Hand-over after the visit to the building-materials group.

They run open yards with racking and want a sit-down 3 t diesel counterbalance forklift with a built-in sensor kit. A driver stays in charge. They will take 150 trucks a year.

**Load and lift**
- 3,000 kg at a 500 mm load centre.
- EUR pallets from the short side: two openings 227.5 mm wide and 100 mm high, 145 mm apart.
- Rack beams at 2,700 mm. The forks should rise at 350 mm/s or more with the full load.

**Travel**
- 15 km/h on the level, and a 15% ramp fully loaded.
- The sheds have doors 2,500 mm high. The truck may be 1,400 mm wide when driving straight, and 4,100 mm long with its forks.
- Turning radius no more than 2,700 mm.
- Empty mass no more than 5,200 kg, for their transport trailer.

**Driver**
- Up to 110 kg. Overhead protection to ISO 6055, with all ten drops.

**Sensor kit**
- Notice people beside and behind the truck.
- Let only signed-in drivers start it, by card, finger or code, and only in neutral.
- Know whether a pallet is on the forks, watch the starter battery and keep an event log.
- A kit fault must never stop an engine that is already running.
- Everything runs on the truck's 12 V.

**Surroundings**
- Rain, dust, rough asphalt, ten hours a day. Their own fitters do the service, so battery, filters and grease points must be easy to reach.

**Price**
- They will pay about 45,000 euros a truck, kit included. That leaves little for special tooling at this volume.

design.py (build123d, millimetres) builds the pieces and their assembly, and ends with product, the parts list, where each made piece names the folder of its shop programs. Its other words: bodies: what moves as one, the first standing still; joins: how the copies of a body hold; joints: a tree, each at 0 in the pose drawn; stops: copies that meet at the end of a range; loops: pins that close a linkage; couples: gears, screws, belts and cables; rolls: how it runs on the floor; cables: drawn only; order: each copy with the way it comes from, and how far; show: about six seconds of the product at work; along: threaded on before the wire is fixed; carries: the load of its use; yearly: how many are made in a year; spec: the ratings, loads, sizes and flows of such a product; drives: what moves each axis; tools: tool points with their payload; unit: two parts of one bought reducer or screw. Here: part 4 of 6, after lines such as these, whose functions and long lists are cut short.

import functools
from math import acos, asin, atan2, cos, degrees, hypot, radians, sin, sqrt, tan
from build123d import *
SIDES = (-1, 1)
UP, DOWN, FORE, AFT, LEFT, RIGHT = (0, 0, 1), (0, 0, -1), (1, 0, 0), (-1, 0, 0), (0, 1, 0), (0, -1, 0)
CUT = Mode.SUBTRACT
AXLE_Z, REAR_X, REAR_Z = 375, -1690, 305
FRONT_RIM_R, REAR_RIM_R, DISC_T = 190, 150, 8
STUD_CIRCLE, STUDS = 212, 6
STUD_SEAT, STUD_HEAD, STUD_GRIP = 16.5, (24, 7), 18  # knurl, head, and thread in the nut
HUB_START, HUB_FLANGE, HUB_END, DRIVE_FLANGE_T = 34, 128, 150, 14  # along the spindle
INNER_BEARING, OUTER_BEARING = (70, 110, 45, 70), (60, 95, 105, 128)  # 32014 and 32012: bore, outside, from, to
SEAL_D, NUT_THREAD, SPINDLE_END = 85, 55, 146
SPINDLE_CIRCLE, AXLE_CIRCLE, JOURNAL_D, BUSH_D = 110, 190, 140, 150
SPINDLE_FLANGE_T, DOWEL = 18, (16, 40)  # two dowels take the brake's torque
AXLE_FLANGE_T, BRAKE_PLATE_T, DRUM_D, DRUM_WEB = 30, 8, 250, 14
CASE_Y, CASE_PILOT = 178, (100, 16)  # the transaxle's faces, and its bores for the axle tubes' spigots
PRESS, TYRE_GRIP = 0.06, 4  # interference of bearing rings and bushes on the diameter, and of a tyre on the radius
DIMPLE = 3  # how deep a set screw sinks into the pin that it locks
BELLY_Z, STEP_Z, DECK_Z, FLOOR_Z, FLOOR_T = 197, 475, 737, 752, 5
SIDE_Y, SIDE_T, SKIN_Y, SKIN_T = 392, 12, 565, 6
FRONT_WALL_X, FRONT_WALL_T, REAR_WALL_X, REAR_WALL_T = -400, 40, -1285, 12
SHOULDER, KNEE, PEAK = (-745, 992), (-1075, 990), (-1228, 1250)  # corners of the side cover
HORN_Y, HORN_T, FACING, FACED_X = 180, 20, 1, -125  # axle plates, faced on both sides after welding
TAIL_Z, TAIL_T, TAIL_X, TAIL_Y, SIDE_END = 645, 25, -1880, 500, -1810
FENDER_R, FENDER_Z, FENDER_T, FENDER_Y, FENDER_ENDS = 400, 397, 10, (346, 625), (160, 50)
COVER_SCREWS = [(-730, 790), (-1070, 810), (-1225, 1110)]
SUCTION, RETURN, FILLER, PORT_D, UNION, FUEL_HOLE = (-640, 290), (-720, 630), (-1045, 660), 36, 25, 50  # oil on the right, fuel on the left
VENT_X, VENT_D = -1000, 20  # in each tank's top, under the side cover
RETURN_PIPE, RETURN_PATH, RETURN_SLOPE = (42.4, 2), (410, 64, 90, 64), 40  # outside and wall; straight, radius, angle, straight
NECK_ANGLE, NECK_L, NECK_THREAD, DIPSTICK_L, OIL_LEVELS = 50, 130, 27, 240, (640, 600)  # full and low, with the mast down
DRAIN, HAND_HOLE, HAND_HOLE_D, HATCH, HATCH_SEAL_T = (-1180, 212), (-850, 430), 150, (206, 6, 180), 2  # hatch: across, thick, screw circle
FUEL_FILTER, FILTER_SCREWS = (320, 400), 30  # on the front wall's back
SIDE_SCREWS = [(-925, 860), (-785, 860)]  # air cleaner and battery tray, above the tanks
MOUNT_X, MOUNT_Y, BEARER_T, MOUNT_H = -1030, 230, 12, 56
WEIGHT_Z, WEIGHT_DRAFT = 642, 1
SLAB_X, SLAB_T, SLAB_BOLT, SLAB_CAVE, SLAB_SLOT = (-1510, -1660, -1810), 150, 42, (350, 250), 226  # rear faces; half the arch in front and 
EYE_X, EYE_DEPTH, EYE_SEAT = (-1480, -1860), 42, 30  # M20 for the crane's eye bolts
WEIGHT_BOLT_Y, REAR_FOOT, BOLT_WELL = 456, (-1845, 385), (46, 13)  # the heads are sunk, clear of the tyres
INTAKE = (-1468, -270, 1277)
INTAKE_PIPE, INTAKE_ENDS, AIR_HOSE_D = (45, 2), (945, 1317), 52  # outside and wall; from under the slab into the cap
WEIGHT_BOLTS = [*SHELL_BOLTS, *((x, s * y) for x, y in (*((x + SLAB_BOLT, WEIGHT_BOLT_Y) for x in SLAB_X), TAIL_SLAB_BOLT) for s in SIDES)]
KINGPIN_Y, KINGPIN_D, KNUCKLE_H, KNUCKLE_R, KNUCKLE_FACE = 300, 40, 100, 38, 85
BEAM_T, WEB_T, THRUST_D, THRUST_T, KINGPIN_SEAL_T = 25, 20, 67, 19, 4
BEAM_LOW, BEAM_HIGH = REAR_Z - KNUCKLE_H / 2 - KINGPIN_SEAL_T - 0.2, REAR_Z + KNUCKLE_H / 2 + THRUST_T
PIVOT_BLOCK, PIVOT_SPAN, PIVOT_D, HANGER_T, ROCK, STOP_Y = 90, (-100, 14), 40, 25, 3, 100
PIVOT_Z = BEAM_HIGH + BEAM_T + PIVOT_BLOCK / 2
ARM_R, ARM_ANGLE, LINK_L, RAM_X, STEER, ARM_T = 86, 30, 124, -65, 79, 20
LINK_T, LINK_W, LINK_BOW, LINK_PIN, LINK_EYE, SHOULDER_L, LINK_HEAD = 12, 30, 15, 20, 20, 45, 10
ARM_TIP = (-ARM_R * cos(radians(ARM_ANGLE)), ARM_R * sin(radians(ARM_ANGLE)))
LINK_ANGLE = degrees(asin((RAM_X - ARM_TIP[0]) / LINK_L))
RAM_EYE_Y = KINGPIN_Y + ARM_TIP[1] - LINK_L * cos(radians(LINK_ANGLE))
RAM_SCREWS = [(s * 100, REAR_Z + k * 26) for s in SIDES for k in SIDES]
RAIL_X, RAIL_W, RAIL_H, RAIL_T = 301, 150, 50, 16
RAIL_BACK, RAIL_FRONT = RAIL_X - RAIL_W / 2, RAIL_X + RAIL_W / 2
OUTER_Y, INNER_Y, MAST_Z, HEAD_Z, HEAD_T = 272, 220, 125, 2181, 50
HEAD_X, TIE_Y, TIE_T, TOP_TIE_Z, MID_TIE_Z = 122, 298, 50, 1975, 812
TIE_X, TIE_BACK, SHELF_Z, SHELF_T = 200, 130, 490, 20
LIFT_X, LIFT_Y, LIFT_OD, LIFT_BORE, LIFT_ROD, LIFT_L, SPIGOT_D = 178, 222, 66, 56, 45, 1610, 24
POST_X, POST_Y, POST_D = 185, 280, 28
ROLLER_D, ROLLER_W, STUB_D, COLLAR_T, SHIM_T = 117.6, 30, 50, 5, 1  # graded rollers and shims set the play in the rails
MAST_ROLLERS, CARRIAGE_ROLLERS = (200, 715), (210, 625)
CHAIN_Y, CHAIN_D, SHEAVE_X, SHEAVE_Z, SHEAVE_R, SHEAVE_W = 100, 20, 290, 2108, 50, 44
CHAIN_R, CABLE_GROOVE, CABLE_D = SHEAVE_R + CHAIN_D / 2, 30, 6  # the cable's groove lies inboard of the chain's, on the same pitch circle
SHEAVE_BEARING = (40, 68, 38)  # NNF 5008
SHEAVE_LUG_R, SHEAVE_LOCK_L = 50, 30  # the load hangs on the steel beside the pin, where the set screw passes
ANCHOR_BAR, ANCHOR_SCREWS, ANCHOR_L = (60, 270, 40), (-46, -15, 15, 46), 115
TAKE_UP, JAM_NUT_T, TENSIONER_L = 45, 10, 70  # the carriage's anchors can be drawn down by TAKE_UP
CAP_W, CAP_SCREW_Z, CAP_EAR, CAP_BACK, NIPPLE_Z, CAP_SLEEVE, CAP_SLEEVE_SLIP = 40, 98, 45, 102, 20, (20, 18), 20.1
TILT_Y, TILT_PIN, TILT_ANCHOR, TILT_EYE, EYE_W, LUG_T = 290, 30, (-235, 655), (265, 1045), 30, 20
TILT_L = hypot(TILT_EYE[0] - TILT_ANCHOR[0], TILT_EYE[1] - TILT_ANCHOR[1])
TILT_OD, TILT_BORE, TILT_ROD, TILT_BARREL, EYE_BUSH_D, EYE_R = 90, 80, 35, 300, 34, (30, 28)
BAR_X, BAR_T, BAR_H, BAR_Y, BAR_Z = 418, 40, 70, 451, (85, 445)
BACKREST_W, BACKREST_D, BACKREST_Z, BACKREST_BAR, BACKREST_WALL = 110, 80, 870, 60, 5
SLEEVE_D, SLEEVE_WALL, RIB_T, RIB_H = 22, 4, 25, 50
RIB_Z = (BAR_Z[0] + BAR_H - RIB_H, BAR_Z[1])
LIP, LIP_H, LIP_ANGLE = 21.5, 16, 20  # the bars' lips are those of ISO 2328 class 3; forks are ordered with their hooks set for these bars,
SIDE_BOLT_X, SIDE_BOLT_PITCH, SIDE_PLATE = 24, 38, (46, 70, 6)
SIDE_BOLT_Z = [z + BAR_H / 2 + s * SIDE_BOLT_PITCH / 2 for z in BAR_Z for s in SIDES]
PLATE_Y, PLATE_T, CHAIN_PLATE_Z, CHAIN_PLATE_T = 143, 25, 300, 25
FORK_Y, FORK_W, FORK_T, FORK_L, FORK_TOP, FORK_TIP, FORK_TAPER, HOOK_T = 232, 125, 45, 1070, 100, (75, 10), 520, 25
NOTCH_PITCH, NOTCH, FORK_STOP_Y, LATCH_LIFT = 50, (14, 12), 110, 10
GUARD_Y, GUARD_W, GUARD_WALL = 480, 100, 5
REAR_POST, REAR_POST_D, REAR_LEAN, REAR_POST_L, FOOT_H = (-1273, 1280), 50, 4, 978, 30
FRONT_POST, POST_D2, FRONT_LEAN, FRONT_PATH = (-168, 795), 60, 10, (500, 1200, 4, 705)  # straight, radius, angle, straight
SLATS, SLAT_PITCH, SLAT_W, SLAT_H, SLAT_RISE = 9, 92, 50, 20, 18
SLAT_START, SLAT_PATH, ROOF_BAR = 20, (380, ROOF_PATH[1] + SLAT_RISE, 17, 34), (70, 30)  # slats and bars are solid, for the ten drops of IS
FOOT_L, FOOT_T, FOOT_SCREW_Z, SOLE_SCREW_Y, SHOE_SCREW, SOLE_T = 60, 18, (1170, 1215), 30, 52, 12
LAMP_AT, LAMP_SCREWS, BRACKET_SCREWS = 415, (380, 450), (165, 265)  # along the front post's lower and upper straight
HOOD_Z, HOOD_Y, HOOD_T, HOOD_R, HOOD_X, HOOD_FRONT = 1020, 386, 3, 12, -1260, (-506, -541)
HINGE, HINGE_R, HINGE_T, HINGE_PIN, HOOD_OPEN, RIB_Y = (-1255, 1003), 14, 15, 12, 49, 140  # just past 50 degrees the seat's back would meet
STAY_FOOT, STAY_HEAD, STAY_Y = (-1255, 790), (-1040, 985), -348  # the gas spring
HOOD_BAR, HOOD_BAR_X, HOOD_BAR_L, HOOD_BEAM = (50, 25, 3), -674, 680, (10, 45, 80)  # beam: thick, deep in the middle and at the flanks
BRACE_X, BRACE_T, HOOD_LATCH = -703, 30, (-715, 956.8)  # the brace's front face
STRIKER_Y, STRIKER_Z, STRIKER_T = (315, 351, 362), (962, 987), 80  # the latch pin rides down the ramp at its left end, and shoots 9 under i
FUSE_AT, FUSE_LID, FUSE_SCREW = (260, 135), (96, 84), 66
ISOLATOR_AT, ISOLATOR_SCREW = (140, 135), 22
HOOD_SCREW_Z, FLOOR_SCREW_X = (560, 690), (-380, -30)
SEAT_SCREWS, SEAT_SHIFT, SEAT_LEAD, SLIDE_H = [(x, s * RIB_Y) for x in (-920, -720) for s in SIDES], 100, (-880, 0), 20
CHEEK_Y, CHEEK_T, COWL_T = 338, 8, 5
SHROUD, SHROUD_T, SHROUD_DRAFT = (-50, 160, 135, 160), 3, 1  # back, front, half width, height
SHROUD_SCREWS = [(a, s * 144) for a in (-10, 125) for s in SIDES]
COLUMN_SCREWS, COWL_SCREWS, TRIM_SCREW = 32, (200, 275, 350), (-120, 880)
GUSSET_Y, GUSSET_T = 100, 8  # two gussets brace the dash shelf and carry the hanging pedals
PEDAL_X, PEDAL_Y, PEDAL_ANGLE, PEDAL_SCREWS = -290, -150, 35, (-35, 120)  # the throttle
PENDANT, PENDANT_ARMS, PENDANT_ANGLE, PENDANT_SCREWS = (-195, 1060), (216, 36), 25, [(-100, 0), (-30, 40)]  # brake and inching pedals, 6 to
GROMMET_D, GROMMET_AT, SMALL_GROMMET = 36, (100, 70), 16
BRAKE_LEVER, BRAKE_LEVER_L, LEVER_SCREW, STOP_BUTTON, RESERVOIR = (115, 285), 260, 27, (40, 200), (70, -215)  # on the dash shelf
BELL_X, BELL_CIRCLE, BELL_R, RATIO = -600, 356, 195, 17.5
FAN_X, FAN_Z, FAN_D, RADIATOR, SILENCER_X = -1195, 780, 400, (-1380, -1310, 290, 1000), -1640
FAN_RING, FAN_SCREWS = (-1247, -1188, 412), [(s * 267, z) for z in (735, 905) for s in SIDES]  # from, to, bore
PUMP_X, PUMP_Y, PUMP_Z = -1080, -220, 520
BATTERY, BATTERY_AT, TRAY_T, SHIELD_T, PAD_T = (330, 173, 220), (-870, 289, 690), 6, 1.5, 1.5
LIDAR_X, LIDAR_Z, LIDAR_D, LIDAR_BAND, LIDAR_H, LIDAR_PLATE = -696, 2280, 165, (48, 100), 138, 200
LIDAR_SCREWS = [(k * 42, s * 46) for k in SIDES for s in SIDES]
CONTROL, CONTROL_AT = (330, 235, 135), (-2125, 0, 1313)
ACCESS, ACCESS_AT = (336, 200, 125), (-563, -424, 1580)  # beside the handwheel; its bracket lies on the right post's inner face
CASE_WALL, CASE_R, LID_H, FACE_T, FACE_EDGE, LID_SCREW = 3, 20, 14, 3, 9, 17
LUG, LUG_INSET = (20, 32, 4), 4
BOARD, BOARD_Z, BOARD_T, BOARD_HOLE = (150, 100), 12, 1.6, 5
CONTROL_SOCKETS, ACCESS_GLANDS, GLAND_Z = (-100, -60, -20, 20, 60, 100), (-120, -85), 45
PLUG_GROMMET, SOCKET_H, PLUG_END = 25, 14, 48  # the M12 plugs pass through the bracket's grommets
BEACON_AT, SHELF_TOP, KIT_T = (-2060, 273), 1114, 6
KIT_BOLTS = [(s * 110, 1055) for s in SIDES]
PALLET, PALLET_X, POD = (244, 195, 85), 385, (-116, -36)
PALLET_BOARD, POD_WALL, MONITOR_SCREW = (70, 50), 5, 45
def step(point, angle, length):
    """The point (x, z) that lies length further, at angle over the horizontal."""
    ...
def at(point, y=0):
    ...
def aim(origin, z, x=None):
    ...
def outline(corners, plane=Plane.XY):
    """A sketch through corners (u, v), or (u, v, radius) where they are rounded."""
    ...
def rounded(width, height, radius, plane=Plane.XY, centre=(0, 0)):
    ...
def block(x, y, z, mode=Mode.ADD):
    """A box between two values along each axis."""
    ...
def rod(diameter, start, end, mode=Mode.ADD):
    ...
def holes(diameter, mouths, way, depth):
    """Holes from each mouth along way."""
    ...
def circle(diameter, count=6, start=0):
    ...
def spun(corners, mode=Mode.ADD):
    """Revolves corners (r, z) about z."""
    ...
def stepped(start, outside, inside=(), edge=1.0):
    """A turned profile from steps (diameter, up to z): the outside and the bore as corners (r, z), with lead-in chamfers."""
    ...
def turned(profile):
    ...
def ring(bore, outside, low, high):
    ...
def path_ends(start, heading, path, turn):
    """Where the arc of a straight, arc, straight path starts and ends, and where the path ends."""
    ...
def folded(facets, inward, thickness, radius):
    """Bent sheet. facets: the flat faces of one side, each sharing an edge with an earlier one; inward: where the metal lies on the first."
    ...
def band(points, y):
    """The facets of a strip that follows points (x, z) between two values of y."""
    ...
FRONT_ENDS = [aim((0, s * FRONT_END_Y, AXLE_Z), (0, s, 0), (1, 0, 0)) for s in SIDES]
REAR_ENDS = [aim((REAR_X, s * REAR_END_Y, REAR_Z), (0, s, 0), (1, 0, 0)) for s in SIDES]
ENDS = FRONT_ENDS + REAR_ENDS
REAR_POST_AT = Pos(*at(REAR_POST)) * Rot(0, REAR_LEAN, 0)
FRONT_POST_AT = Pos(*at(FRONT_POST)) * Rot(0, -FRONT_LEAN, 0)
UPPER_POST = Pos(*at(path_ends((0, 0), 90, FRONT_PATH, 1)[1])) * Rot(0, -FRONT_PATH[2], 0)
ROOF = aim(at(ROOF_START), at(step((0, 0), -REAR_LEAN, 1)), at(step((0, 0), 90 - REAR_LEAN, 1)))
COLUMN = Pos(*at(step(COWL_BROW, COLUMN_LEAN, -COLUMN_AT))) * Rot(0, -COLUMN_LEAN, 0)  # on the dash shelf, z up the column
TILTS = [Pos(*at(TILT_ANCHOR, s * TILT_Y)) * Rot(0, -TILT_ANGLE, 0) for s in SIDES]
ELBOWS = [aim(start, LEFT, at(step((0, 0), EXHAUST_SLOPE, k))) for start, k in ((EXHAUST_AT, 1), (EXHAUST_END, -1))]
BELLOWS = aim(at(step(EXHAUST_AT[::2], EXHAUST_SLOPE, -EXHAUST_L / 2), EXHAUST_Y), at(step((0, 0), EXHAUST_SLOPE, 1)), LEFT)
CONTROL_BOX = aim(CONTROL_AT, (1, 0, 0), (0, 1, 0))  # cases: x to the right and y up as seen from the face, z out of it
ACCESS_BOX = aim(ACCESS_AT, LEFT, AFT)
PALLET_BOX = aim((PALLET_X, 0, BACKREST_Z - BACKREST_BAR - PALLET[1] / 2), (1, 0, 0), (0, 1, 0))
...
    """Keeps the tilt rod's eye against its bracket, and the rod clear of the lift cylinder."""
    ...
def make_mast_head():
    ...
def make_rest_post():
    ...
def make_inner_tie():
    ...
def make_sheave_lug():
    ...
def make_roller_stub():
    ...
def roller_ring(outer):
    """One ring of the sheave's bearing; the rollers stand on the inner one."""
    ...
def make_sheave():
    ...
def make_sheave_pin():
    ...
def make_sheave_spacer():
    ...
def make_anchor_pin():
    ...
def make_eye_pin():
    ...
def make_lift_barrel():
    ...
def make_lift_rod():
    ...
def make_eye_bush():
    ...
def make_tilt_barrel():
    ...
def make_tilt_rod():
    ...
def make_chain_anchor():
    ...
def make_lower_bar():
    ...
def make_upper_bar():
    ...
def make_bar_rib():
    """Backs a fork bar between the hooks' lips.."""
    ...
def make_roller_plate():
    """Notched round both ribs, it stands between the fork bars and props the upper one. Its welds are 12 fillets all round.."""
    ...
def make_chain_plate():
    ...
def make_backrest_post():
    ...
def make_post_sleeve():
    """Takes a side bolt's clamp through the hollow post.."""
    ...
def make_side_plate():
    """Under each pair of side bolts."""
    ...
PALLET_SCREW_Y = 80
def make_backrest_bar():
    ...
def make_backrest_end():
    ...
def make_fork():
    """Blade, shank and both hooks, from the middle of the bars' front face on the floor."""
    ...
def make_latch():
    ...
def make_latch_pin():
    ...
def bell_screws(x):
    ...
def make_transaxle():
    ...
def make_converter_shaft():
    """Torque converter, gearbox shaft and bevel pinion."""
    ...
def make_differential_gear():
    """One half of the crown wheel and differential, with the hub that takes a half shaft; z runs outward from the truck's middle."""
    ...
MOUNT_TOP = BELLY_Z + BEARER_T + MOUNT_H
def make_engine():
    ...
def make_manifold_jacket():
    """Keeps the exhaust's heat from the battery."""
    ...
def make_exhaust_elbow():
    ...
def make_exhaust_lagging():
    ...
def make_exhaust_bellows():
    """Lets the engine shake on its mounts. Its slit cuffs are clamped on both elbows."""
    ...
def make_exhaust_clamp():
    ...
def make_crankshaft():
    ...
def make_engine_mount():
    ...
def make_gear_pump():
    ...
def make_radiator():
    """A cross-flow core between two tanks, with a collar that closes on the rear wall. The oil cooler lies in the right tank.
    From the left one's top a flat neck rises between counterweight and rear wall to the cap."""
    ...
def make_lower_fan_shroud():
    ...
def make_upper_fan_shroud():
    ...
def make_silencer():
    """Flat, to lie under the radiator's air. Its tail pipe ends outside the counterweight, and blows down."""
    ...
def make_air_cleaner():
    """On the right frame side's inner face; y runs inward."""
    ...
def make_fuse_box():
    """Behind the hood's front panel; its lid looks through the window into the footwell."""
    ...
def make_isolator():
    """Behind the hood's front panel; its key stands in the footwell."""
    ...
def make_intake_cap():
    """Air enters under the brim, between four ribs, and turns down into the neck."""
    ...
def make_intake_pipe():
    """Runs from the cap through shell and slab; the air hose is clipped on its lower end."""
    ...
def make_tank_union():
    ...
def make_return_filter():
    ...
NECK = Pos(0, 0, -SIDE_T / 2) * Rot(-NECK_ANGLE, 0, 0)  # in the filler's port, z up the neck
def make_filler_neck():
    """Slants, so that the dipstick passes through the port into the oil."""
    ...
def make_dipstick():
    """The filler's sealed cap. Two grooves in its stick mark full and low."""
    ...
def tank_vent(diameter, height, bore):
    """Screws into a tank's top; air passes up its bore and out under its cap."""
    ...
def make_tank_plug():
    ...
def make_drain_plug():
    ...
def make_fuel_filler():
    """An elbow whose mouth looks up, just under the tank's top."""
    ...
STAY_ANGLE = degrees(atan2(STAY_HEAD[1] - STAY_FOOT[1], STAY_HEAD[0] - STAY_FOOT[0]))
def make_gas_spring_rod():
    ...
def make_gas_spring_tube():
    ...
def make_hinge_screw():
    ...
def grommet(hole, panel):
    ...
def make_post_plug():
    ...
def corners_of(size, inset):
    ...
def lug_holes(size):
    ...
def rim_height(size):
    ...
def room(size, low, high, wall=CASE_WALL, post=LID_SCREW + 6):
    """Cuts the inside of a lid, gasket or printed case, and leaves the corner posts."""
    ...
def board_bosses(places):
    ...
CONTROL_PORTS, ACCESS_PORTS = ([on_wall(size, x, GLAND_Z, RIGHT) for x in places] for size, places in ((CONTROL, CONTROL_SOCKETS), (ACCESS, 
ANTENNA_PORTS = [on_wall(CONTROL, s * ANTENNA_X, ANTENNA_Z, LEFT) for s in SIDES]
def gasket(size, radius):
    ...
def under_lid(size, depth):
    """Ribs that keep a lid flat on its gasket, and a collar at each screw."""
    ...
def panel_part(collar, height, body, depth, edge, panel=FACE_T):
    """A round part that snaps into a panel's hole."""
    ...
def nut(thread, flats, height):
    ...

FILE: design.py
def make_control_bracket():
    back, (width, height, _), z = CONTROL_AT[0], CONTROL, CONTROL_AT[2]
    ear, waist = width / 2 + LUG[0], width / 2 - 25
    low, high = z - height / 2 + LUG_INSET, z + height / 2 - LUG_INSET
    rows = [(SHELF_TOP, waist), (low, waist), (low, ear), (low + LUG[1], ear), (low + LUG[1], waist), (high - LUG[1], waist), (high - LUG[1], ear), (high, ear)]
    wall = [*((back, y, z) for z, y in rows), *((back, -y, z) for z, y in rows[::-1])]
    knee, toe = (weight_back(SHELF_TOP), SHELF_TOP), (weight_back(1025), 1025)
    wing = [(back + 16, waist), (back + 16, BEACON_AT[1] + 55), (knee[0] - 16, BEACON_AT[1] + 55), (knee[0] - 16, waist)]
    shelf = [(x, y, SHELF_TOP) for x, y in ((back, -waist), (back, waist), *wing, (knee[0], waist), (knee[0], -waist))]
    with BuildPart() as part:
        add(folded([shelf, wall, *band([knee, toe], (-waist, waist))], (0, 0, -1), KIT_T, KIT_T))
        holes(6, [spot(CONTROL_BOX, x, y, 0) for x, y in lug_holes(CONTROL)], (-1, 0, 0), KIT_T)
        holes(11, [(weight_back(z), y, z) for y, z in KIT_BOLTS], at(step((0, 0), 180 - WEIGHT_DRAFT, 1)), KIT_T)
        holes(5.5, [(BEACON_AT[0], BEACON_AT[1] + s * 30, SHELF_TOP) for s in SIDES], (0, 0, -1), KIT_T)
        holes(12, [(*BEACON_AT, SHELF_TOP)], (0, 0, -1), KIT_T)
        holes(PLUG_GROMMET, [(back + GLAND_Z, y, SHELF_TOP) for y in CONTROL_SOCKETS], DOWN, KIT_T)  # the cables drop through here
    return part.part


def access_bolts():
    frame = ACCESS_BOX.inverse() * Pos(0, -GUARD_Y, 0) * FRONT_POST_AT * UPPER_POST
    return [spot(frame, 0, GUARD_W / 2, z) for z in BRACKET_SCREWS]


def make_access_bracket():
    ear, high = ACCESS[0] / 2 + LUG[0], ACCESS[1] / 2 - LUG_INSET
    (x0, _, _), (x1, _, _) = access_bolts()
    with BuildPart() as part:
        extrude(outline([(ear, -high), (ear, high), (x1 - 16, high), (x0 - 22, -high)]), KIT_T, dir=DOWN)
        holes(6, [(x, y, 0) for x, y in lug_holes(ACCESS)], DOWN, KIT_T)
        holes(5.5, [(x, y, 0) for x, y, _ in access_bolts()], DOWN, KIT_T)
    return part.part


PALLET_SCREW_Z = BAR_X + BACKREST_D / 2 - 15 - PALLET_X
HEADS = [aim((POD[0] + 22, -PALLET[1] / 2 - 25, 69), (0, 0, 1)), aim((POD[0] + 58, -PALLET[1] / 2 - 65, 54), (0, -1, 1))]


def make_pallet_case():
    width, height, _ = PALLET
    (right, left), low = POD, -height / 2
    with BuildPart() as part:
        extrude(rounded(width, height, 6), rim_height(PALLET))
        room(PALLET, CASE_WALL, rim_height(PALLET))
        board_bosses(corners_of(PALLET_BOARD, BOARD_HOLE))
        holes(3.2, [(x, y, rim_height(PALLET)) for x, y in corners_of(PALLET, LID_SCREW)], (0, 0, -1), 20)
        pod = [(low + 1, 15), (low + 1, 69), (low - 50, 69), (low - 80, 39), (low - 80, 15)]
        extrude(outline(pod, Plane.YZ.offset(right)), left - right, dir=(1, 0, 0))
        ease = POD_WALL * tan(radians(22.5))
        hollow = [(low - 2, 19), (low - 2, 69 - POD_WALL), (low - 50 + ease, 69 - POD_WALL), (low - 80 + POD_WALL, 39 - ease), (low - 80 + POD_WALL, 19)]
        extrude(outline(hollow, Plane.YZ.offset(right + 4)), left - right - 8, dir=(1, 0, 0), mode=CUT)
        block((right + 30, left - 6), (low - 4, low + CASE_WALL), (22, 60), CUT)
        for head in HEADS:
            holes(18.2, [head.position], way(head, 0, 0, -1), 7)
        holes(5.5, [(s * PALLET_SCREW_Y, height / 2, PALLET_SCREW_Z) for s in SIDES], (0, -1, 0), CASE_WALL)
        holes(16.3, [(-10, low, 30)], (0, 1, 0), CASE_WALL)
    return part.part


def make_pallet_gasket():
    return gasket(PALLET, 6)


PALLET_LAMP = (PALLET[0] / 2 - 34, PALLET[1] / 2 - 20)


def make_pallet_lid():
    with BuildPart() as part:
        extrude(rounded(*PALLET[:2], 6), LID_H)
        room(PALLET, 0, LID_H - CASE_WALL, CASE_WALL + 1.5)
        under_lid(PALLET, 7)
        holes(12.2, [(*PALLET_LAMP, 0)], (0, 0, 1), LID_H)
    return part.part


def make_ranging_head():
    return panel_part(23, 4, 18, 26, 1, POD_WALL)


MONITOR_H = 30


def make_monitor_case():
    """Open side down on the battery's strap.."""
    width, height = PALLET_BOARD[0] + 8, PALLET_BOARD[1] + 8
    with BuildPart() as part:
        extrude(rounded(width, height, 5), MONITOR_H)
        extrude(rounded(2 * MONITOR_SCREW + 12, 16, 4), 5)
        holes(3.4, [(s * MONITOR_SCREW, 0, 0) for s in SIDES], UP, 5)
        extrude(rounded(width - 5, height - 5, 2.5), MONITOR_H - 2.5, mode=CUT)
        for x, y in corners_of(PALLET_BOARD, BOARD_HOLE):
            rod(8, (x, y, MONITOR_H), (x, y, MONITOR_H - BOARD_Z))
        holes(2.2, [(x, y, MONITOR_H - BOARD_Z) for x, y in corners_of(PALLET_BOARD, BOARD_HOLE)], (0, 0, 1), 9)
        holes(7, [(x, -height / 2, 8) for x in (-15, 0, 15)], (0, 1, 0), 3)
    return part.part


def make_beacon_base():
    with BuildPart() as part:
        spun([(0, 0), (46, 0), (46, 166, 2), (0, 166)])
        holes(5, [(0, s * 30, 0) for s in SIDES], (0, 0, 1), 14)
    return part.part


def make_beacon_lens():
    with BuildPart() as part:
        spun([(42, 166), (44, 166), (44, 203, 4), (36, 205), (26, 240, 22), (0, 240), (0, 238), (24, 238, 20), (34.5, 203), (42, 201)])
    return part.part


def make_lidar_base():
    r = LIDAR_D / 2
    with BuildPart() as part:
        spun([(0, 0), (r, 0), (r, LIDAR_BAND[0], 2), (10, LIDAR_BAND[0]), (10, LIDAR_BAND[1] - 8), (14, LIDAR_BAND[1] - 8), (14, LIDAR_BAND[1] - 4), (0, LIDAR_BAND[1] - 4)])
        holes(6, [(x, y, 0) for x, y in LIDAR_SCREWS], (0, 0, 1), 14)
    return part.part


def make_lidar_window():
    return ring(LIDAR_D - 16, LIDAR_D - 10, *LIDAR_BAND)


def make_lidar_cap():
    r = LIDAR_D / 2
    with BuildPart() as part:
        spun([(0, LIDAR_BAND[1]), (r, LIDAR_BAND[1]), (r, LIDAR_H - 6, 4), (r - 14, LIDAR_H - 6), (r - 14, LIDAR_H), (0, LIDAR_H)])
    return part.part


def make_lidar_rotor():
    low, high = LIDAR_BAND[0] + 0.3, LIDAR_BAND[1] - 8.3
    with BuildPart() as part:
        add(ring(20.1, 120, low, high))
        block((42, 70), (-70, 70), (low, high), CUT)
        for s in SIDES:  # sending and receiving lenses
            rod(30, (42, s * 20, (low + high) / 2), (58, s * 20, (low + high) / 2))
    return part.part


# ---------------------------------------------------------------- standard parts

FLATS = {6: 10, 8: 13, 10: 16, 12: 18, 16: 24, 20: 30}
HEX_HEAD = {6: 4, 8: 5.3, 10: 6.4, 12: 7.5, 16: 10, 20: 12.5}
CAP_HEAD = {3: (5.5, 2.5), 5: (8.5, 4), 6: (10, 5), 8: (13, 6), 10: (16, 8), 12: (18, 10), 14: (21, 12), 16: (24, 14)}
WASHER_T = 1.6
BUTTON_HEAD = {5: (9.5, 2.75, 3), 6: (10.5, 3.3, 4), 8: (14, 4.4, 5)}


def socket(flats, top, depth):
    extrude(outline(circle(flats / cos(radians(30))), Plane.XY.offset(top)), depth, dir=(0, 0, -1), mode=CUT)


def hex_bolt(d, length):
    with BuildPart() as part:
        extrude(outline(circle(FLATS[d] / cos(radians(30)))), HEX_HEAD[d], dir=(0, 0, 1))
        rod(d, (0, 0, 0), (0, 0, -length))
    return part.part


def cap_screw(d, length):
    with BuildPart() as part:
        turned(stepped(-length, [(d, 0), (CAP_HEAD[d][0], d)], edge=0.3))
        socket(CAP_HEAD[d][1], d, 0.55 * d)
    return part.part


def button_screw(d, length):
    head, height, key = BUTTON_HEAD[d]
    with BuildPart() as part:
        spun([(0, -length), (d / 2, -length), (d / 2, 0), (head / 2, 0), (head / 2, 0.3 * height), (0.22 * head + 0.3, height), (0, height)])
        socket(key, height, 0.6 * height)
    return part.part


def set_screw(d, length):
    with BuildPart() as part:
        rod(d, (0, 0, 0), (0, 0, -length))
        socket(d / 2, 0, 0.6 * d)
    return part.part


def tapping_screw(d, length):
    with BuildPart() as part:
        spun([(0, -length), (0.1 * d, -length), (d / 2, 0.8 * d - length), (d / 2, 0), (0.95 * d, 0), (0.95 * d, 0.48 * d), (0.64 * d, 0.83 * d), (0, 0.83 * d)])
    return part.part


def lock_nut(d):
    """ISO 7040, with its nylon ring."""
    steel, height = {8: (6.8, 9.2), 12: (10.8, 14.4), 16: (14.8, 19.6)}[d]
    with BuildPart() as part:
        extrude(outline(circle(FLATS[d] / cos(radians(30)))), steel, dir=UP)
        spun([(0, steel), (0.47 * FLATS[d], steel), (0.4 * FLATS[d], height), (0, height)])
        Hole(d / 2)
    return part.part


def wheel_nut():
    with BuildPart() as part:
        extrude(outline(circle(FLATS[16] / cos(radians(30)))), 14, dir=(0, 0, 1))
        spun([(0, 0), (15, 0), (15, 3), (11.4, 4), (11.4, 32, 11), (0, 32)])
        holes(16, [(0, 0, 0)], (0, 0, 1), STUD_GRIP + 4)
    return part.part


def wheel_stud(clamped):
    """Pressed into the hub's flange from behind, up to its head."""
    (head, height), flange = STUD_HEAD, HUB_END - HUB_FLANGE
    return round_piece(stepped(-height, [(head, 0), (STUD_SEAT + PRESS, flange - 4), (16, flange + clamped + STUD_GRIP)], edge=0.5))


def dowel(d, length):
    return round_piece(stepped(0, [(d, length)], edge=d / 10))


# ---------------------------------------------------------------- the truck

def across(y, x=0, z=0):
    """A place on the right and its twin on the left."""
    return [Pos(x, s * y, z) for s in SIDES]


def outward(y, point, x=FORE):
    """On both sides, with z pointing away from the truck's middle."""
    return [aim(at(point, s * y), (0, s, 0), x) for s in SIDES]


def on_circle(ends, diameter, z, start=0):
    return [end * Pos(x, y, z) for end in ends for x, y in circle(diameter, STUDS, start)]


def placed(piece, places):
    return [place * piece for place in places]


def upside_down(place):
    return place * Rot(180, 0, 0)


KINGPINS = across(KINGPIN_Y, REAR_X, REAR_Z)
KNUCKLES = [upside_down(KINGPINS[0]), KINGPINS[1]]
RAM_EYES = across(RAM_EYE_Y, REAR_X + RAM_X, REAR_Z)
ARM_EYES = across(KINGPIN_Y + ARM_TIP[1], REAR_X + ARM_TIP[0], REAR_Z)
LINK_Z = [k * (ARM_T / 2 + LINK_T / 2 + 0.25) for k in SIDES]
LINKS = [Pos(0, 0, z) * eye * Rot(90 - 90 * s, 0, 0) * Rot(0, 0, LINK_ANGLE) for z in LINK_Z for eye, s in zip(RAM_EYES, SIDES)]
PIVOT = aim((REAR_X, 0, PIVOT_Z), (1, 0, 0), (0, 1, 0))
HANGER_X = (REAR_X + PIVOT_SPAN[0] - 1 - HANGER_T / 2, REAR_X + PIVOT_SPAN[1] + 1 + HANGER_T / 2)
LUG_Y = (TILT_Y - EYE_W / 2 - 1 - LUG_T / 2, TILT_Y + EYE_W / 2 + 1 + LUG_T / 2)
SHEAVES = outward(CHAIN_Y, (SHEAVE_X, SHEAVE_Z))
ROLLERS = [place for y, heights in ((INNER_Y, MAST_ROLLERS), (PLATE_Y + PLATE_T, CARRIAGE_ROLLERS)) for z in heights for place in outward(y, (RAIL_X, z))]
ANCHOR_SEATS = [upside_down(place) for place in across(CHAIN_Y, SHEAVE_X - CHAIN_R, TOP_TIE_Z) + across(CHAIN_Y, SHEAVE_X + CHAIN_R, CHAIN_PLATE_Z)]
TOP_ANCHOR_Z, CHAIN_PLATE_TOP = TOP_TIE_Z + ANCHOR_BAR[2], CHAIN_PLATE_Z + CHAIN_PLATE_T
LOW_ANCHOR_Z, CABLE_Y = CHAIN_PLATE_TOP + JAM_NUT_T + TAKE_UP, CABLE_GROOVE - CHAIN_Y
CAP_Y, LIP_X = OUTER_Y - CAP_W / 2, BAR_X + BAR_T - LIP / 2
CAP_JOINTS = [aim((0, s * CAP_Y, AXLE_Z + k * CAP_SCREW_Z), AFT) for s in SIDES for k in SIDES]
TILT_EYES = [tilt * Pos(x, 0, 0) for x in (0, TILT_L) for tilt in TILTS]
HATCHES = [aim(at(HAND_HOLE, s * SIDE_Y), (0, -s, 0), FORE) for s in SIDES]
HATCH_Z = 0.8 * HATCH_SEAL_T  # the gasket is squeezed by a fifth
FORKS = across(FORK_Y, BAR_X + BAR_T)
LATCHES = [*across(FORK_Y, LIP_X, BAR_Z[1] + BAR_H + HOOK_T), aim(at(HOOD_LATCH, HOOD_Y), LEFT)]
FRONT_POSTS = [place * FRONT_POST_AT for place in across(GUARD_Y)]
LAMP_PLACES = [post * Pos(0, s * GUARD_W / 2, LAMP_AT) * Rot(90 - 90 * s, 0, 0) for post, s in zip(FRONT_POSTS, SIDES)]
LIDAR = Pos(LIDAR_X, 0, LIDAR_Z)
CONTROL_FACE, ACCESS_FACE, PALLET_FACE = (box * Pos(0, 0, size[2]) for box, size in ((CONTROL_BOX, CONTROL), (ACCESS_BOX, ACCESS), (PALLET_BOX, PALLET)))
KIT = [(CONTROL_BOX, CONTROL, BOARD), (ACCESS_BOX, ACCESS, BOARD), (PALLET_BOX, PALLET, PALLET_BOARD)]
LUG_SEATS = [box * Pos(x, y, LUG[2]) for box, size, _ in KIT[:2] for x, y in lug_holes(size)]
PALLET_SEATS = [PALLET_BOX * aim((s * PALLET_SCREW_Y, PALLET[1] / 2 - CASE_WALL, PALLET_SCREW_Z), RIGHT) for s in SIDES]
MONITOR_BOARD = MONITOR_BOX * Pos(0, 0, MONITOR_H - BOARD_Z) * Rot(0, 180, 0)
SOCKETS = [CONTROL_BOX * port for port in CONTROL_PORTS]
GLANDS = [*(ACCESS_BOX * port for port in ACCESS_PORTS), PALLET_BOX * aim((-10, -PALLET[1] / 2, 30), RIGHT)]
ANTENNAS = [CONTROL_BOX * port for port in ANTENNA_PORTS]
THROTTLE = Pos(PEDAL_X, PEDAL_Y, FLOOR_TOP)
PENDANTS = [Pos(*at(PENDANT, s * GUSSET_Y + GUSSET_T / 2)) for s in SIDES]  # brake and inching
FILLER_PORT = aim(at(FILLER, -SIDE_Y), LEFT, AFT)

TANK_Y = (SKIN_Y - SKIN_T + SIDE_Y + SIDE_T) / 2
RETURN_AT = aim(at(step(RETURN, RETURN_SLOPE, -sum(RETURN_PATH[:2])), -SIDE_Y - SIDE_T - RETURN_PATH[1] - RETURN_PATH[3]), at(step((0, 0), RETURN_SLOPE, 1)), RIGHT)
SLATS_AT = ROOF * Pos(SLAT_RISE, 0, SLAT_START)
SLAT_ENDS = [SLATS_AT * Rot(180, 0, 0), SLATS_AT * Pos(*at(path_ends((0, 0), 90, SLAT_PATH, 1)[2])) * Rot(0, -SLAT_PATH[2], 0)]
BEAM_X = HOOD_BAR_X + HOOD_BAR[0] / 2  # the hood beam's back
FILTER = Pos(FRONT_WALL_X - FRONT_WALL_T, *FUEL_FILTER)
PARKING = COLUMN * Pos(*BRAKE_LEVER, 0)
HINGE_Y, STAY_LUG_Y = RIB_Y + HINGE_T / 2 + 0.5, STAY_Y - 8 - HINGE_T / 2
STAY = Pos(*at(STAY_FOOT, STAY_Y)) * Rot(0, -STAY_ANGLE, 0)
NIPPLES = [*across(KINGPIN_Y, REAR_X, BEAM_HIGH + BEAM_T), PIVOT * aim((PIVOT_BLOCK / 2, 0, sum(PIVOT_SPAN) / 2), FORE), *(aim((-CAP_BACK, s * CAP_Y, AXLE_Z + NIPPLE_Z), AFT) for s in SIDES),
           *(eye * Pos(0, 0, SHOULDER_L / 2 + LINK_HEAD) for eye in RAM_EYES + ARM_EYES),
           *(tilt * aim((-EYE_R[0], 0, 0), AFT) for tilt in TILTS)]
ANGLED_NIPPLES = [tilt * aim((TILT_L + EYE_R[1], 0, 0), FORE, UP) for tilt in TILTS]

if __name__ == "__main__":
    assembly = Compound(children=[
        *placed(make_frame_side(), across(SIDE_Y + SIDE_T / 2)),  # Frame side
        Pos(FRONT_WALL_X - FRONT_WALL_T / 2, 0, 0) * make_front_wall(),  # Front wall-1
        Pos(REAR_WALL_X + REAR_WALL_T / 2, 0, 0) * make_rear_wall(),  # Rear wall-1
        *placed(make_tank_end(), [Pos(REAR_WALL_X + REAR_WALL_T / 2, 0, 0) * Rot(0, 0, 90 - 90 * s) for s in SIDES]),  # Tank end
        *placed(make_post_cap(), across(GUARD_Y, 0, PEAK[1] - SIDE_T)),  # Post cap
        Pos() * make_right_tank_skin(),  # Right tank skin-1
        Pos() * make_left_tank_skin(),  # Left tank skin-1
        *placed(make_tank_top(), across(TANK_Y)),  # Tank top
        RETURN_AT * make_return_pipe(),  # Return pipe-1
        *placed(make_mudguard(), across(sum(FENDER_Y) / 2)),  # Mudguard
        *placed(make_cowl_cheek(), across(CHEEK_Y + CHEEK_T / 2)),  # Cowl cheek
        *placed(make_axle_plate(), across(HORN_Y + HORN_T / 2)),  # Axle plate
        *placed(make_axle_shim(), outward(CASE_Y, (0, AXLE_Z))),  # Axle shim
        *placed(make_tilt_lug(), [Pos(*at(TILT_ANCHOR, s * y)) for y in LUG_Y for s in SIDES]),  # Tilt lug
        Pos(0, 0, TAIL_Z) * make_tail_plate(),  # Tail plate-1
        *placed(make_axle_hanger(), [Pos(x, 0, PIVOT_Z) for x in HANGER_X]),  # Axle hanger
        Pos(MOUNT_X, 0, BELLY_Z) * make_engine_bearer(),  # Engine bearer-1
        Pos(*BATTERY_AT) * make_battery_tray(),  # Battery tray-1
        Pos(*BATTERY_AT) * make_heat_shield(),  # Heat shield-1
        *placed(make_post_shoe(), FRONT_POSTS),  # Post shoe
        Pos() * make_counterweight(),  # Counterweight-1
        Pos(SLAB_X[0], 0, 0) * make_front_slab(),  # Front slab-1
        *placed(make_rear_slab(), [Pos(x, 0, 0) for x in SLAB_X[1:]]),  # Rear slab
        Pos(TAIL_SLAB_X, 0, 0) * make_tail_slab(),  # Tail slab-1
        *placed(hex_bolt(20, 50), [aim((x, y, TAIL_Z + BOLT_WELL[1]), DOWN) for x, y in WEIGHT_BOLTS]),  # Weight bolt
        *placed(set_screw(20, 20), [Pos(x, 0, weight_top(x)[0] - 2) for x in EYE_X]),  # Eye plug
        Pos() * make_right_side_cover(),  # Right side cover-1
        Pos() * make_left_side_cover(),  # Left side cover-1
        *placed(make_cover_boss(), [place for point in COVER_SCREWS for place in outward(SIDE_Y + SIDE_T, point)]),  # Cover boss
        *placed(button_screw(8, 30), [upside_down(place) for point in COVER_SCREWS for place in outward(SIDE_Y, point)]),  # Cover screw
        Pos() * make_hood(),  # Hood-1
        Pos() * make_hood_nose(),  # Hood nose-1
        HOOD_PANEL * make_hood_front(),  # Hood front-1
        aim((HOOD_BAR_X, 0, HOOD_Z - HOOD_T - HOOD_BAR[1] / 2), RIGHT, FORE) * make_hood_bar(),  # Hood bar-1
        Pos(BEAM_X + HOOD_BEAM[0] / 2, 0, HOOD_Z - HOOD_T) * make_hood_beam(),  # Hood beam-1
        Pos(BEAM_X - STRIKER_T / 2, 0, 0) * make_striker(),  # Striker-1
        Pos(BRACE_X - BRACE_T / 2, 0, HINGE[1]) * make_hood_brace(),  # Hood brace-1
        *placed(make_hood_rib(), across(RIB_Y, *HINGE)),  # Hood rib
        *placed(make_hinge_lug(), [*across(HINGE_Y + HINGE_T / 2, *HINGE), Pos(*at(STAY_FOOT, STAY_LUG_Y))]),  # Hinge lug
        Pos(*at(STAY_HEAD, STAY_LUG_Y)) * make_spring_lug(),  # Spring lug-1
        *placed(make_hinge_screw(), [*(upside_down(place) for place in outward(HINGE_Y, HINGE)), *(aim(at(point, STAY_LUG_Y + HINGE_T / 2), LEFT) for point in (STAY_FOOT, STAY_HEAD))]),  # Hinge screw
        STAY * make_gas_spring_rod(),  # Gas spring rod-1
        STAY * make_gas_spring_tube(),  # Gas spring tube-1
        aim(at(HOOD_LATCH, HOOD_Y - HOOD_T), RIGHT, FORE) * make_latch_boss(),  # Latch boss-1
        Pos(*SEAT_LEAD, HOOD_Z) * grommet(SMALL_GROMMET, HOOD_T),  # Hood grommet-1
        *placed(button_screw(8, 16), [place for z in HOOD_SCREW_Z for place in outward(HOOD_Y, (FRONT_WALL_X - FRONT_WALL_T / 2, z))]),  # Hood side screw
        Pos(0, 0, FLOOR_Z) * make_floor_plate(),  # Floor plate-1
        *placed(button_screw(8, 20), [place for x in FLOOR_SCREW_X for place in across(HORN_Y + HORN_T / 2, x, FLOOR_TOP)]),  # Floor screw
        Pos() * make_cowl(),  # Cowl-1
        *placed(make_cowl_gusset(), across(GUSSET_Y)),  # Cowl gusset
        *placed(make_cowl_cover(), across(CHEEK_Y + CHEEK_T + 1)),  # Cowl cover
        *placed(button_screw(8, 30), [place for x, _, z in cowl_screws(0) for place in outward(CHEEK_Y + CHEEK_T + 2, (x, z))]),  # Cowl screw
        *placed(lock_nut(8), [upside_down(place) for x, _, z in cowl_screws(0) for place in outward(CHEEK_Y - COWL_T, (x, z))]),  # Cowl nut
        *placed(button_screw(8, 10), outward(CHEEK_Y + CHEEK_T + 2, TRIM_SCREW)),  # Trim screw
        COLUMN * make_column_shroud(),  # Column shroud-1
        *placed(button_screw(5, 8), [COLUMN * Pos(a, y, SHROUD_T) for a, y in SHROUD_SCREWS]),  # Shroud screw
        *placed(make_post_foot(), [Pos(REAR_POST[0], s * GUARD_Y, PEAK[1]) * Rot(0, 0, 90 + 90 * s) for s in SIDES]),  # Post foot
        *placed(make_rear_post(), [place * REAR_POST_AT for place in across(GUARD_Y)]),  # Rear post
        *placed(make_post_plug(), [place * REAR_POST_AT * Pos(0, 0, REAR_POST_L) for place in across(GUARD_Y)]),  # Post plug
        *placed(make_front_post(), FRONT_POSTS),  # Front post
        *placed(make_post_sole(), FRONT_POSTS),  # Post sole
        *placed(make_roof_rail(), [place * ROOF for place in across(GUARD_Y)]),  # Roof rail
        *placed(make_guard_corner(), across(GUARD_Y)),  # Guard corner
        *placed(make_roof_bar(), [end * aim(((SLAT_H - ROOF_BAR[1]) / 2, 0, ROOF_BAR[0] / 2), LEFT, UP) for end in SLAT_ENDS]),  # Roof bar
        *placed(make_roof_slat(), [SLATS_AT * Pos(0, SLAT_PITCH * (k - SLATS // 2), 0) for k in range(SLATS)]),  # Roof slat
        *placed(make_grab_handle(), [post * UPPER_POST * Pos(-POST_D2 / 2 - 2.45, s * 25, 130) for post, s in zip(FRONT_POSTS, SIDES)]),  # Grab handle
        Pos() * make_lidar_post(),  # Lidar post-1
        LIDAR * make_lidar_plate(),  # Lidar plate-1
        *placed(cap_screw(12, 30), [upside_down(place) for z in FOOT_SCREW_Z for place in outward(SIDE_Y - FOOT_T, (REAR_POST[0], z))]),  # Foot screw
        *placed(cap_screw(12, 30), [post * Pos(-SHOE_SCREW, k * SOLE_SCREW_Y, 0) for post in FRONT_POSTS for k in SIDES]),  # Sole screw
        Pos() * make_transaxle(),  # Transaxle-1
        Pos() * make_converter_shaft(),  # Converter shaft-1
        *placed(make_differential_gear(), outward(0, (0, AXLE_Z))),  # Differential gear
        *placed(make_axle_tube(), outward(AXLE_TUBE_Y, (0, AXLE_Z))),  # Axle tube
        *placed(cap_screw(16, 60), on_circle(outward(AXLE_TUBE_Y, (0, AXLE_Z)), AXLE_CIRCLE, AXLE_FLANGE_T - 17)),  # Axle screw
        *placed(make_mast_bush(), outward(AXLE_TUBE_Y + AXLE_FLANGE_T, (0, AXLE_Z))),  # Mast bush
        *placed(make_drum_brake(), FRONT_ENDS),  # Drum brake
        *placed(make_front_spindle(), FRONT_ENDS),  # Front spindle
        *placed(cap_screw(14, 55), [end * Pos(x, y, SPINDLE_FLANGE_T) for end in FRONT_ENDS for x, y in SPINDLE_SCREWS]),  # Spindle screw
        *placed(dowel(*DOWEL), [end * Pos(x, y, SPINDLE_FLANGE_T - 2 - DOWEL[1]) for x, y in SPINDLE_DOWELS for end in FRONT_ENDS]),  # Spindle dowel
        *placed(make_hub(), ENDS),  # Hub
        *placed(ring(SEAL_D, INNER_BEARING[1], HUB_START + 0.5, INNER_BEARING[2] - 0.5), ENDS),  # Hub seal
        *placed(taper_ring(INNER_BEARING, cup=False), ENDS),  # Inner cone
        *placed(taper_ring(INNER_BEARING, cup=True), ENDS),  # Inner cup
        *placed(taper_ring(OUTER_BEARING, cup=False), ENDS),  # Outer cone
        *placed(taper_ring(OUTER_BEARING, cup=True), ENDS),  # Outer cup
        *placed(make_lock_nut(), ENDS),  # Lock nut
        *placed(make_brake_drum(), FRONT_ENDS),  # Brake drum
        *placed(make_half_shaft(), FRONT_ENDS),  # Half shaft
        *placed(hex_bolt(12, 50), on_circle(FRONT_ENDS, STUD_CIRCLE, DISC_Z, 30)),  # Drum bolt
        *placed(make_grease_cap(), REAR_ENDS),  # Grease cap
        *placed(wheel_stud(DRIVE_FLANGE_T + DISC_T), on_circle(FRONT_ENDS, STUD_CIRCLE, HUB_FLANGE)),  # Front stud
        *placed(wheel_stud(DISC_T), on_circle(REAR_ENDS, STUD_CIRCLE, HUB_FLANGE)),  # Rear stud
        *placed(make_front_rim(), FRONT_ENDS),  # Front rim
        *placed(make_front_tyre(), FRONT_ENDS),  # Front tyre
        *placed(make_rear_rim(), REAR_ENDS),  # Rear rim
        *placed(make_rear_tyre(), REAR_ENDS),  # Rear tyre
        *placed(wheel_nut(), on_circle(FRONT_ENDS, STUD_CIRCLE, DISC_Z + DISC_T) + on_circle(REAR_ENDS, STUD_CIRCLE, HUB_END + DISC_T)),  # Wheel nut
        *placed(make_beam_plate(), [Pos(REAR_X, 0, z) for z in (BEAM_LOW - BEAM_T, BEAM_HIGH)]),  # Beam plate
        Pos(REAR_X, 0, 0) * make_beam_web(),  # Beam web-1
        *placed(make_lock_stop(), KNUCKLES),  # Lock stop
        PIVOT * make_pivot_block(),  # Pivot block-1
        *placed(make_pivot_bush(), [PIVOT * Pos(0, 0, z) for z in (PIVOT_SPAN[0], PIVOT_SPAN[1] - 40)]),  # Pivot bush
        aim((HANGER_X[0] - HANGER_T / 2, 0, PIVOT_Z), AFT, RIGHT) * make_pivot_pin(),  # Pivot pin-1
        *placed(set_screw(12, 30), [aim((x, DIMPLE - PIVOT_D / 2 - 30, PIVOT_Z), (0, -1, 0)) for x in HANGER_X]),  # Pivot lock
        *placed(make_knuckle(), KNUCKLES),  # Knuckle
        *placed(make_steering_arm(), KNUCKLES),  # Steering arm
        *placed(make_rear_spindle(), REAR_ENDS),  # Rear spindle
        *placed(ring(KINGPIN_D, 50, -15, 15), [place * Pos(0, 0, k * (KNUCKLE_H / 2 - 15)) for k in SIDES for place in KINGPINS]),  # Needle bearing
        *placed(ring(KINGPIN_D, THRUST_D, 0, THRUST_T), [place * Pos(0, 0, KNUCKLE_H / 2) for place in KINGPINS]),  # Thrust bearing
        *placed(ring(0.97 * KINGPIN_D, 60, 0, KINGPIN_SEAL_T + 1), across(KINGPIN_Y, REAR_X, BEAM_LOW)),  # Kingpin seal
        *placed(make_kingpin(), across(KINGPIN_Y, REAR_X, BEAM_LOW - BEAM_T)),  # Kingpin
        *placed(set_screw(10, 20), [aim((REAR_X + KINGPIN_D / 2 - DIMPLE + 20, s * KINGPIN_Y, z + BEAM_T / 2), (1, 0, 0)) for z in (BEAM_LOW - BEAM_T, BEAM_HIGH) for s in SIDES]),  # Kingpin lock
        Pos(REAR_X + RAM_X, 0, REAR_Z) * make_steering_cylinder(),  # Steering cylinder-1
        Pos(REAR_X + RAM_X, 0, REAR_Z) * make_steering_rod(),  # Steering rod-1
        *placed(cap_screw(16, 40), [aim((REAR_X + WEB_T / 2, y, z), (1, 0, 0)) for y, z in RAM_SCREWS]),  # Cylinder screw
        *placed(make_steering_link(), LINKS),  # Steering link
        *placed(make_link_bush(), [link * Pos(0, y, -LINK_T / 2) for y in (0, LINK_L) for link in LINKS]),  # Link bush
        *placed(make_link_screw(), RAM_EYES + ARM_EYES),  # Link screw
        *placed(ring(17, 30, 0, 3), [eye * Pos(0, 0, -SHOULDER_L / 2 - 3) for eye in RAM_EYES + ARM_EYES]),  # Link washer
        *placed(lock_nut(16), [upside_down(eye * Pos(0, 0, -SHOULDER_L / 2 - 3)) for eye in RAM_EYES + ARM_EYES]),  # Link nut
        *placed(make_grease_nipple(), NIPPLES),  # Grease nipple
        *placed(make_angled_nipple(), ANGLED_NIPPLES),  # Angled nipple
        Pos(RAIL_X, -OUTER_Y, MAST_Z) * make_right_outer_rail(),  # Right outer rail-1
        Pos(RAIL_X, OUTER_Y, MAST_Z) * Rot(0, 0, 180) * make_left_outer_rail(),  # Left outer rail-1
        *placed(make_mast_foot(), across(CAP_Y, 0, AXLE_Z)),  # Mast foot
        *placed(make_mast_cap(), across(CAP_Y, 0, AXLE_Z)),  # Mast cap
        *placed(cap_screw(16, 80), [joint * Pos(0, 0, CAP_EAR) for joint in CAP_JOINTS]),  # Cap screw
        *placed(ring(16.5, CAP_SLEEVE[0] + PRESS, -CAP_SLEEVE[1] / 2, CAP_SLEEVE[1] / 2), CAP_JOINTS),  # Cap sleeve
        Pos(0, 0, SHELF_Z) * make_cylinder_shelf(),  # Cylinder shelf-1
        Pos(0, 0, MID_TIE_Z) * make_middle_tie(),  # Middle tie-1
        Pos(0, 0, TOP_TIE_Z) * make_top_tie(),  # Top tie-1
        Pos(TIE_X, 0, TOP_TIE_Z) * make_anchor_bar(),  # Anchor bar-1
        *placed(cap_screw(16, 70), [aim((TIE_X + ANCHOR_BAR[0] - 20, y, TOP_TIE_Z + ANCHOR_BAR[2] / 2), FORE) for y in ANCHOR_SCREWS]),  # Anchor screw
        Pos(SHEAVE_X - CHAIN_R, CABLE_Y, TOP_TIE_Z) * make_cable_tensioner(),  # Cable tensioner-1
        *placed(make_tilt_bracket(), [Pos(*at(TILT_EYE, s * OUTER_Y)) * Rot(90 - 90 * s, 0, 0) for s in SIDES]),  # Tilt bracket
        *placed(make_tilt_pad(), outward(OUTER_Y, TILT_EYE)),  # Tilt pad
        *placed(make_inner_rail(), [Pos(RAIL_X, s * INNER_Y, INNER_Z) * Rot(0, 0, 90 + 90 * s) for s in SIDES]),  # Inner rail
        Pos(0, 0, HEAD_Z) * make_mast_head(),  # Mast head-1
        *placed(make_rest_post(), across(POST_Y, POST_X, TOP_TIE_Z + TIE_T)),  # Rest post
        Pos(RAIL_BACK, 0, INNER_Z + 10) * make_inner_tie(),  # Inner tie-1
        *placed(make_sheave_lug(), [Pos(SHEAVE_X, s * y, SHEAVE_Z) for y in SHEAVE_LUG_Y for s in SIDES]),  # Sheave lug
        *placed(make_sheave(), SHEAVES),  # Sheave
        *placed(roller_ring(outer=False), [place * Pos(0, 0, BEARING_BACK) for place in SHEAVES]),  # Sheave inner ring
        *placed(roller_ring(outer=True), [place * Pos(0, 0, BEARING_BACK) for place in SHEAVES]),  # Sheave outer ring
        *placed(make_sheave_spacer(), SHEAVES),  # Sheave spacer
        *placed(ring(SHEAVE_BEARING[0] + 0.1, 50, 0, SHIM_T), [place * Pos(0, 0, z) for z in (SHEAVE_BACK - SHIM_T, SHEAVE_W / 2) for place in SHEAVES]),  # Sheave shim
        *placed(make_sheave_pin(), [upside_down(place) for place in outward(SHEAVE_LUG_Y[0] - SHEAVE_LUG_T / 2, (SHEAVE_X, SHEAVE_Z))]),  # Sheave pin
        *placed(set_screw(6, SHEAVE_LOCK_L), [aim((SHEAVE_X + SHEAVE_BEARING[0] / 2 - DIMPLE + SHEAVE_LOCK_L, s * y, SHEAVE_Z), (1, 0, 0)) for y in SHEAVE_LUG_Y for s in SIDES]),  # Sheave lock
        *placed(make_roller_stub(), ROLLERS),  # Roller stub
        *placed(ring(STUB_D + 0.2, 62, COLLAR_T - SHIM_T, COLLAR_T), ROLLERS),  # Roller shim
        *placed(ring(STUB_D, 75, COLLAR_T, COLLAR_T + ROLLER_W), ROLLERS),  # Roller hub
        *placed(ring(75.1, ROLLER_D, COLLAR_T + 0.5, COLLAR_T + ROLLER_W + 0.5), ROLLERS),  # Roller
        *placed(make_lift_barrel(), across(LIFT_Y, LIFT_X, SHELF_Z + SHELF_T)),  # Lift barrel
        *placed(make_lift_rod(), across(LIFT_Y, LIFT_X, SHELF_Z + SHELF_T)),  # Lift rod
        *placed(set_screw(8, 30), [aim((LIFT_X - SPIGOT_D / 2 + DIMPLE - 30, s * LIFT_Y, z), (-1, 0, 0)) for z in (SHELF_Z + SHELF_T / 2, HEAD_Z + 14) for s in SIDES]),  # Spigot lock
        *placed(make_tilt_barrel(), TILTS),  # Tilt barrel
        *placed(make_tilt_rod(), TILTS),  # Tilt rod
        *placed(make_eye_bush(), [eye * Rot(90, 0, 0) for eye in TILT_EYES]),  # Eye bush
        *placed(make_anchor_pin(), outward(LUG_Y[1] + LUG_T / 2, TILT_ANCHOR, UP)),  # Anchor pin
        *placed(make_eye_pin(), outward(TILT_Y + EYE_W / 2 + 1 + BRACKET_T, TILT_EYE, UP)),  # Eye pin
        *placed(set_screw(8, 25), [Pos(TILT_ANCHOR[0], s * y, TILT_ANCHOR[1] + TILT_PIN / 2 - DIMPLE + 25) for y in LUG_Y for s in SIDES]),  # Anchor lock
        *placed(set_screw(8, 25), across(TILT_Y + EYE_W / 2 + 1 + BRACKET_T / 2, TILT_EYE[0], TILT_EYE[1] + TILT_PIN / 2 - DIMPLE + 25)),  # Eye lock
        *placed(make_chain_anchor(), across(CHAIN_Y, SHEAVE_X - CHAIN_R, TOP_ANCHOR_Z) + across(CHAIN_Y, SHEAVE_X + CHAIN_R, LOW_ANCHOR_Z)),  # Chain anchor
        *placed(nut(20, 30, 18), ANCHOR_SEATS),  # Anchor nut
        *placed(nut(20, 30, JAM_NUT_T), [seat * Pos(0, 0, 18) for seat in ANCHOR_SEATS[:2]] + across(CHAIN_Y, SHEAVE_X + CHAIN_R, CHAIN_PLATE_TOP)),  # Anchor lock nut
        Pos(BAR_X + BAR_T / 2, 0, BAR_Z[0] + BAR_H / 2) * make_lower_bar(),  # Lower bar-1
        Pos(BAR_X + BAR_T / 2, 0, BAR_Z[1] + BAR_H / 2) * make_upper_bar(),  # Upper bar-1

        *placed(make_bar_rib(), [Pos(BAR_X - RIB_T / 2, 0, z + RIB_H / 2) for z in RIB_Z]),  # Bar rib
        *placed(cap_screw(10, 20), across(FORK_STOP_Y, LIP_X, BAR_Z[1] + BAR_H)),  # Fork stop
        *placed(make_roller_plate(), across(PLATE_Y + PLATE_T / 2)),  # Roller plate
        Pos(SHEAVE_X + CHAIN_R, 0, CHAIN_PLATE_Z) * make_chain_plate(),  # Chain plate-1
        *placed(make_backrest_post(), across(BAR_Y + BACKREST_W / 2, BAR_X + BACKREST_D / 2)),  # Backrest post
        aim((BAR_X + BACKREST_D / 2, 0, BACKREST_Z - BACKREST_BAR / 2), (0, -1, 0), (1, 0, 0)) * make_backrest_bar(),  # Backrest bar-1
        *placed(make_backrest_end(), outward(BAR_Y + BACKREST_W - 3, (BAR_X + BACKREST_D / 2, BACKREST_Z - BACKREST_BAR / 2))),  # Backrest end
        *placed(make_post_sleeve(), [place for z in SIDE_BOLT_Z for place in outward(BAR_Y, (BAR_X + SIDE_BOLT_X, z))]),  # Post sleeve
        *placed(make_side_plate(), [place for z in BAR_Z for place in outward(BAR_Y + BACKREST_W, (BAR_X + SIDE_BOLT_X, z + BAR_H / 2))]),  # Side plate
        *placed(hex_bolt(12, 140), [place for z in SIDE_BOLT_Z for place in outward(BAR_Y + BACKREST_W + SIDE_PLATE[2], (BAR_X + SIDE_BOLT_X, z))]),  # Side bolt
        *placed(make_fork(), FORKS),  # Fork
        *placed(make_latch(), LATCHES),  # Latch
        *placed(make_latch_pin(), LATCHES),  # Latch pin
        Pos() * make_engine(),  # Engine-1
        Pos() * make_crankshaft(),  # Crankshaft-1
        Pos() * make_manifold_jacket(),  # Manifold jacket-1
        *placed(make_exhaust_elbow(), ELBOWS),  # Exhaust elbow
        *placed(make_exhaust_lagging(), ELBOWS),  # Exhaust lagging
        BELLOWS * make_exhaust_bellows(),  # Exhaust bellows-1
        *placed(make_exhaust_clamp(), [aim(place.position, LEFT, AFT) for place in ELBOWS]),  # Exhaust clamp
        *placed(hex_bolt(12, 35), [aim(point, (1, 0, 0)) for point in bell_screws(BELL_X + 15)]),  # Bell bolt
        *placed(make_engine_mount(), across(MOUNT_Y, MOUNT_X, BELLY_Z + BEARER_T)),  # Engine mount
        *placed(hex_bolt(12, 30), [upside_down(place) for place in across(MOUNT_Y, MOUNT_X, BELLY_Z)] + across(MOUNT_Y, MOUNT_X, MOUNT_TOP + 15)),  # Mount bolt
        Pos(PUMP_X, PUMP_Y, PUMP_Z) * make_gear_pump(),  # Gear pump-1
        *placed(cap_screw(10, 35), [aim((PUMP_X + 15, PUMP_Y + s * 53, PUMP_Z), (1, 0, 0)) for s in SIDES]),  # Pump screw
        Pos() * make_radiator(),  # Radiator-1
        Pos() * make_lower_fan_shroud(),  # Lower fan shroud-1
        Pos() * make_upper_fan_shroud(),  # Upper fan shroud-1
        *placed(hex_bolt(6, 16), [aim((REAR_WALL_X + REAR_WALL_T + 4, y, z), FORE) for y, z in FAN_SCREWS]),  # Fan shroud bolt
        Pos(SILENCER_X, 0, TAIL_Z + TAIL_T) * make_silencer(),  # Silencer-1
        *placed(hex_bolt(10, 40), [upside_down(place) for x in (sum(RADIATOR[:2]) / 2, SILENCER_X) for place in across(170, x, TAIL_Z)]),  # Tail bolt
        Pos(0, -SIDE_Y, 0) * make_air_cleaner(),  # Air cleaner-1
        FUSE_BOX * make_fuse_box(),  # Fuse box-1
        *placed(button_screw(5, 12), [FUSE_BOX * aim((HOOD_T, s * FUSE_SCREW, 0), FORE) for s in SIDES]),  # Fuse box screw
        ISOLATOR * make_isolator(),  # Isolator-1
        *placed(button_screw(5, 12), [ISOLATOR * Pos(s * ISOLATOR_SCREW, 0, HOOD_T) for s in SIDES]),  # Isolator screw
        *placed(button_screw(8, 16), [aim(at(point, s * (SIDE_Y - TRAY_T)), (0, -s, 0)) for s in SIDES for point in SIDE_SCREWS]),  # Wall screw
        Pos(*INTAKE) * make_intake_cap(),  # Intake cap-1
        Pos(*INTAKE[:2], INTAKE_ENDS[0]) * make_intake_pipe(),  # Intake pipe-1
        *placed(make_tank_union(), [aim(at(point, s * SIDE_Y), (0, -s, 0), FORE) for point, s in ((SUCTION, -1), (SUCTION, 1), (RETURN, 1))]),  # Tank union
        aim(at(RETURN, -SIDE_Y), LEFT, FORE) * make_return_filter(),  # Return filter-1
        FILLER_PORT * make_filler_neck(),  # Filler neck-1
        FILLER_PORT * NECK * Pos(0, 0, NECK_L) * make_dipstick(),  # Dipstick-1
        Pos(VENT_X, -TANK_Y, DECK_Z) * tank_vent(60, 70, 12),  # Oil breather-1
        Pos(VENT_X, TANK_Y, DECK_Z) * tank_vent(34, 45, 2),  # Fuel vent-1
        aim(at(FILLER, SIDE_Y), RIGHT) * make_tank_plug(),  # Tank plug-1
        aim(at(FILLER, SKIN_Y), LEFT, AFT) * make_fuel_filler(),  # Fuel filler-1
        *placed(make_drain_plug(), [upside_down(place) for place in outward(SIDE_Y, DRAIN)]),  # Drain plug
        *placed(make_hatch_gasket(), HATCHES),  # Hatch gasket
        *placed(make_tank_hatch(), [place * Pos(0, 0, HATCH_Z) for place in HATCHES]),  # Tank hatch
        *placed(hex_bolt(8, 16), on_circle(HATCHES, HATCH[2], HATCH_Z + HATCH[1])),  # Hatch bolt
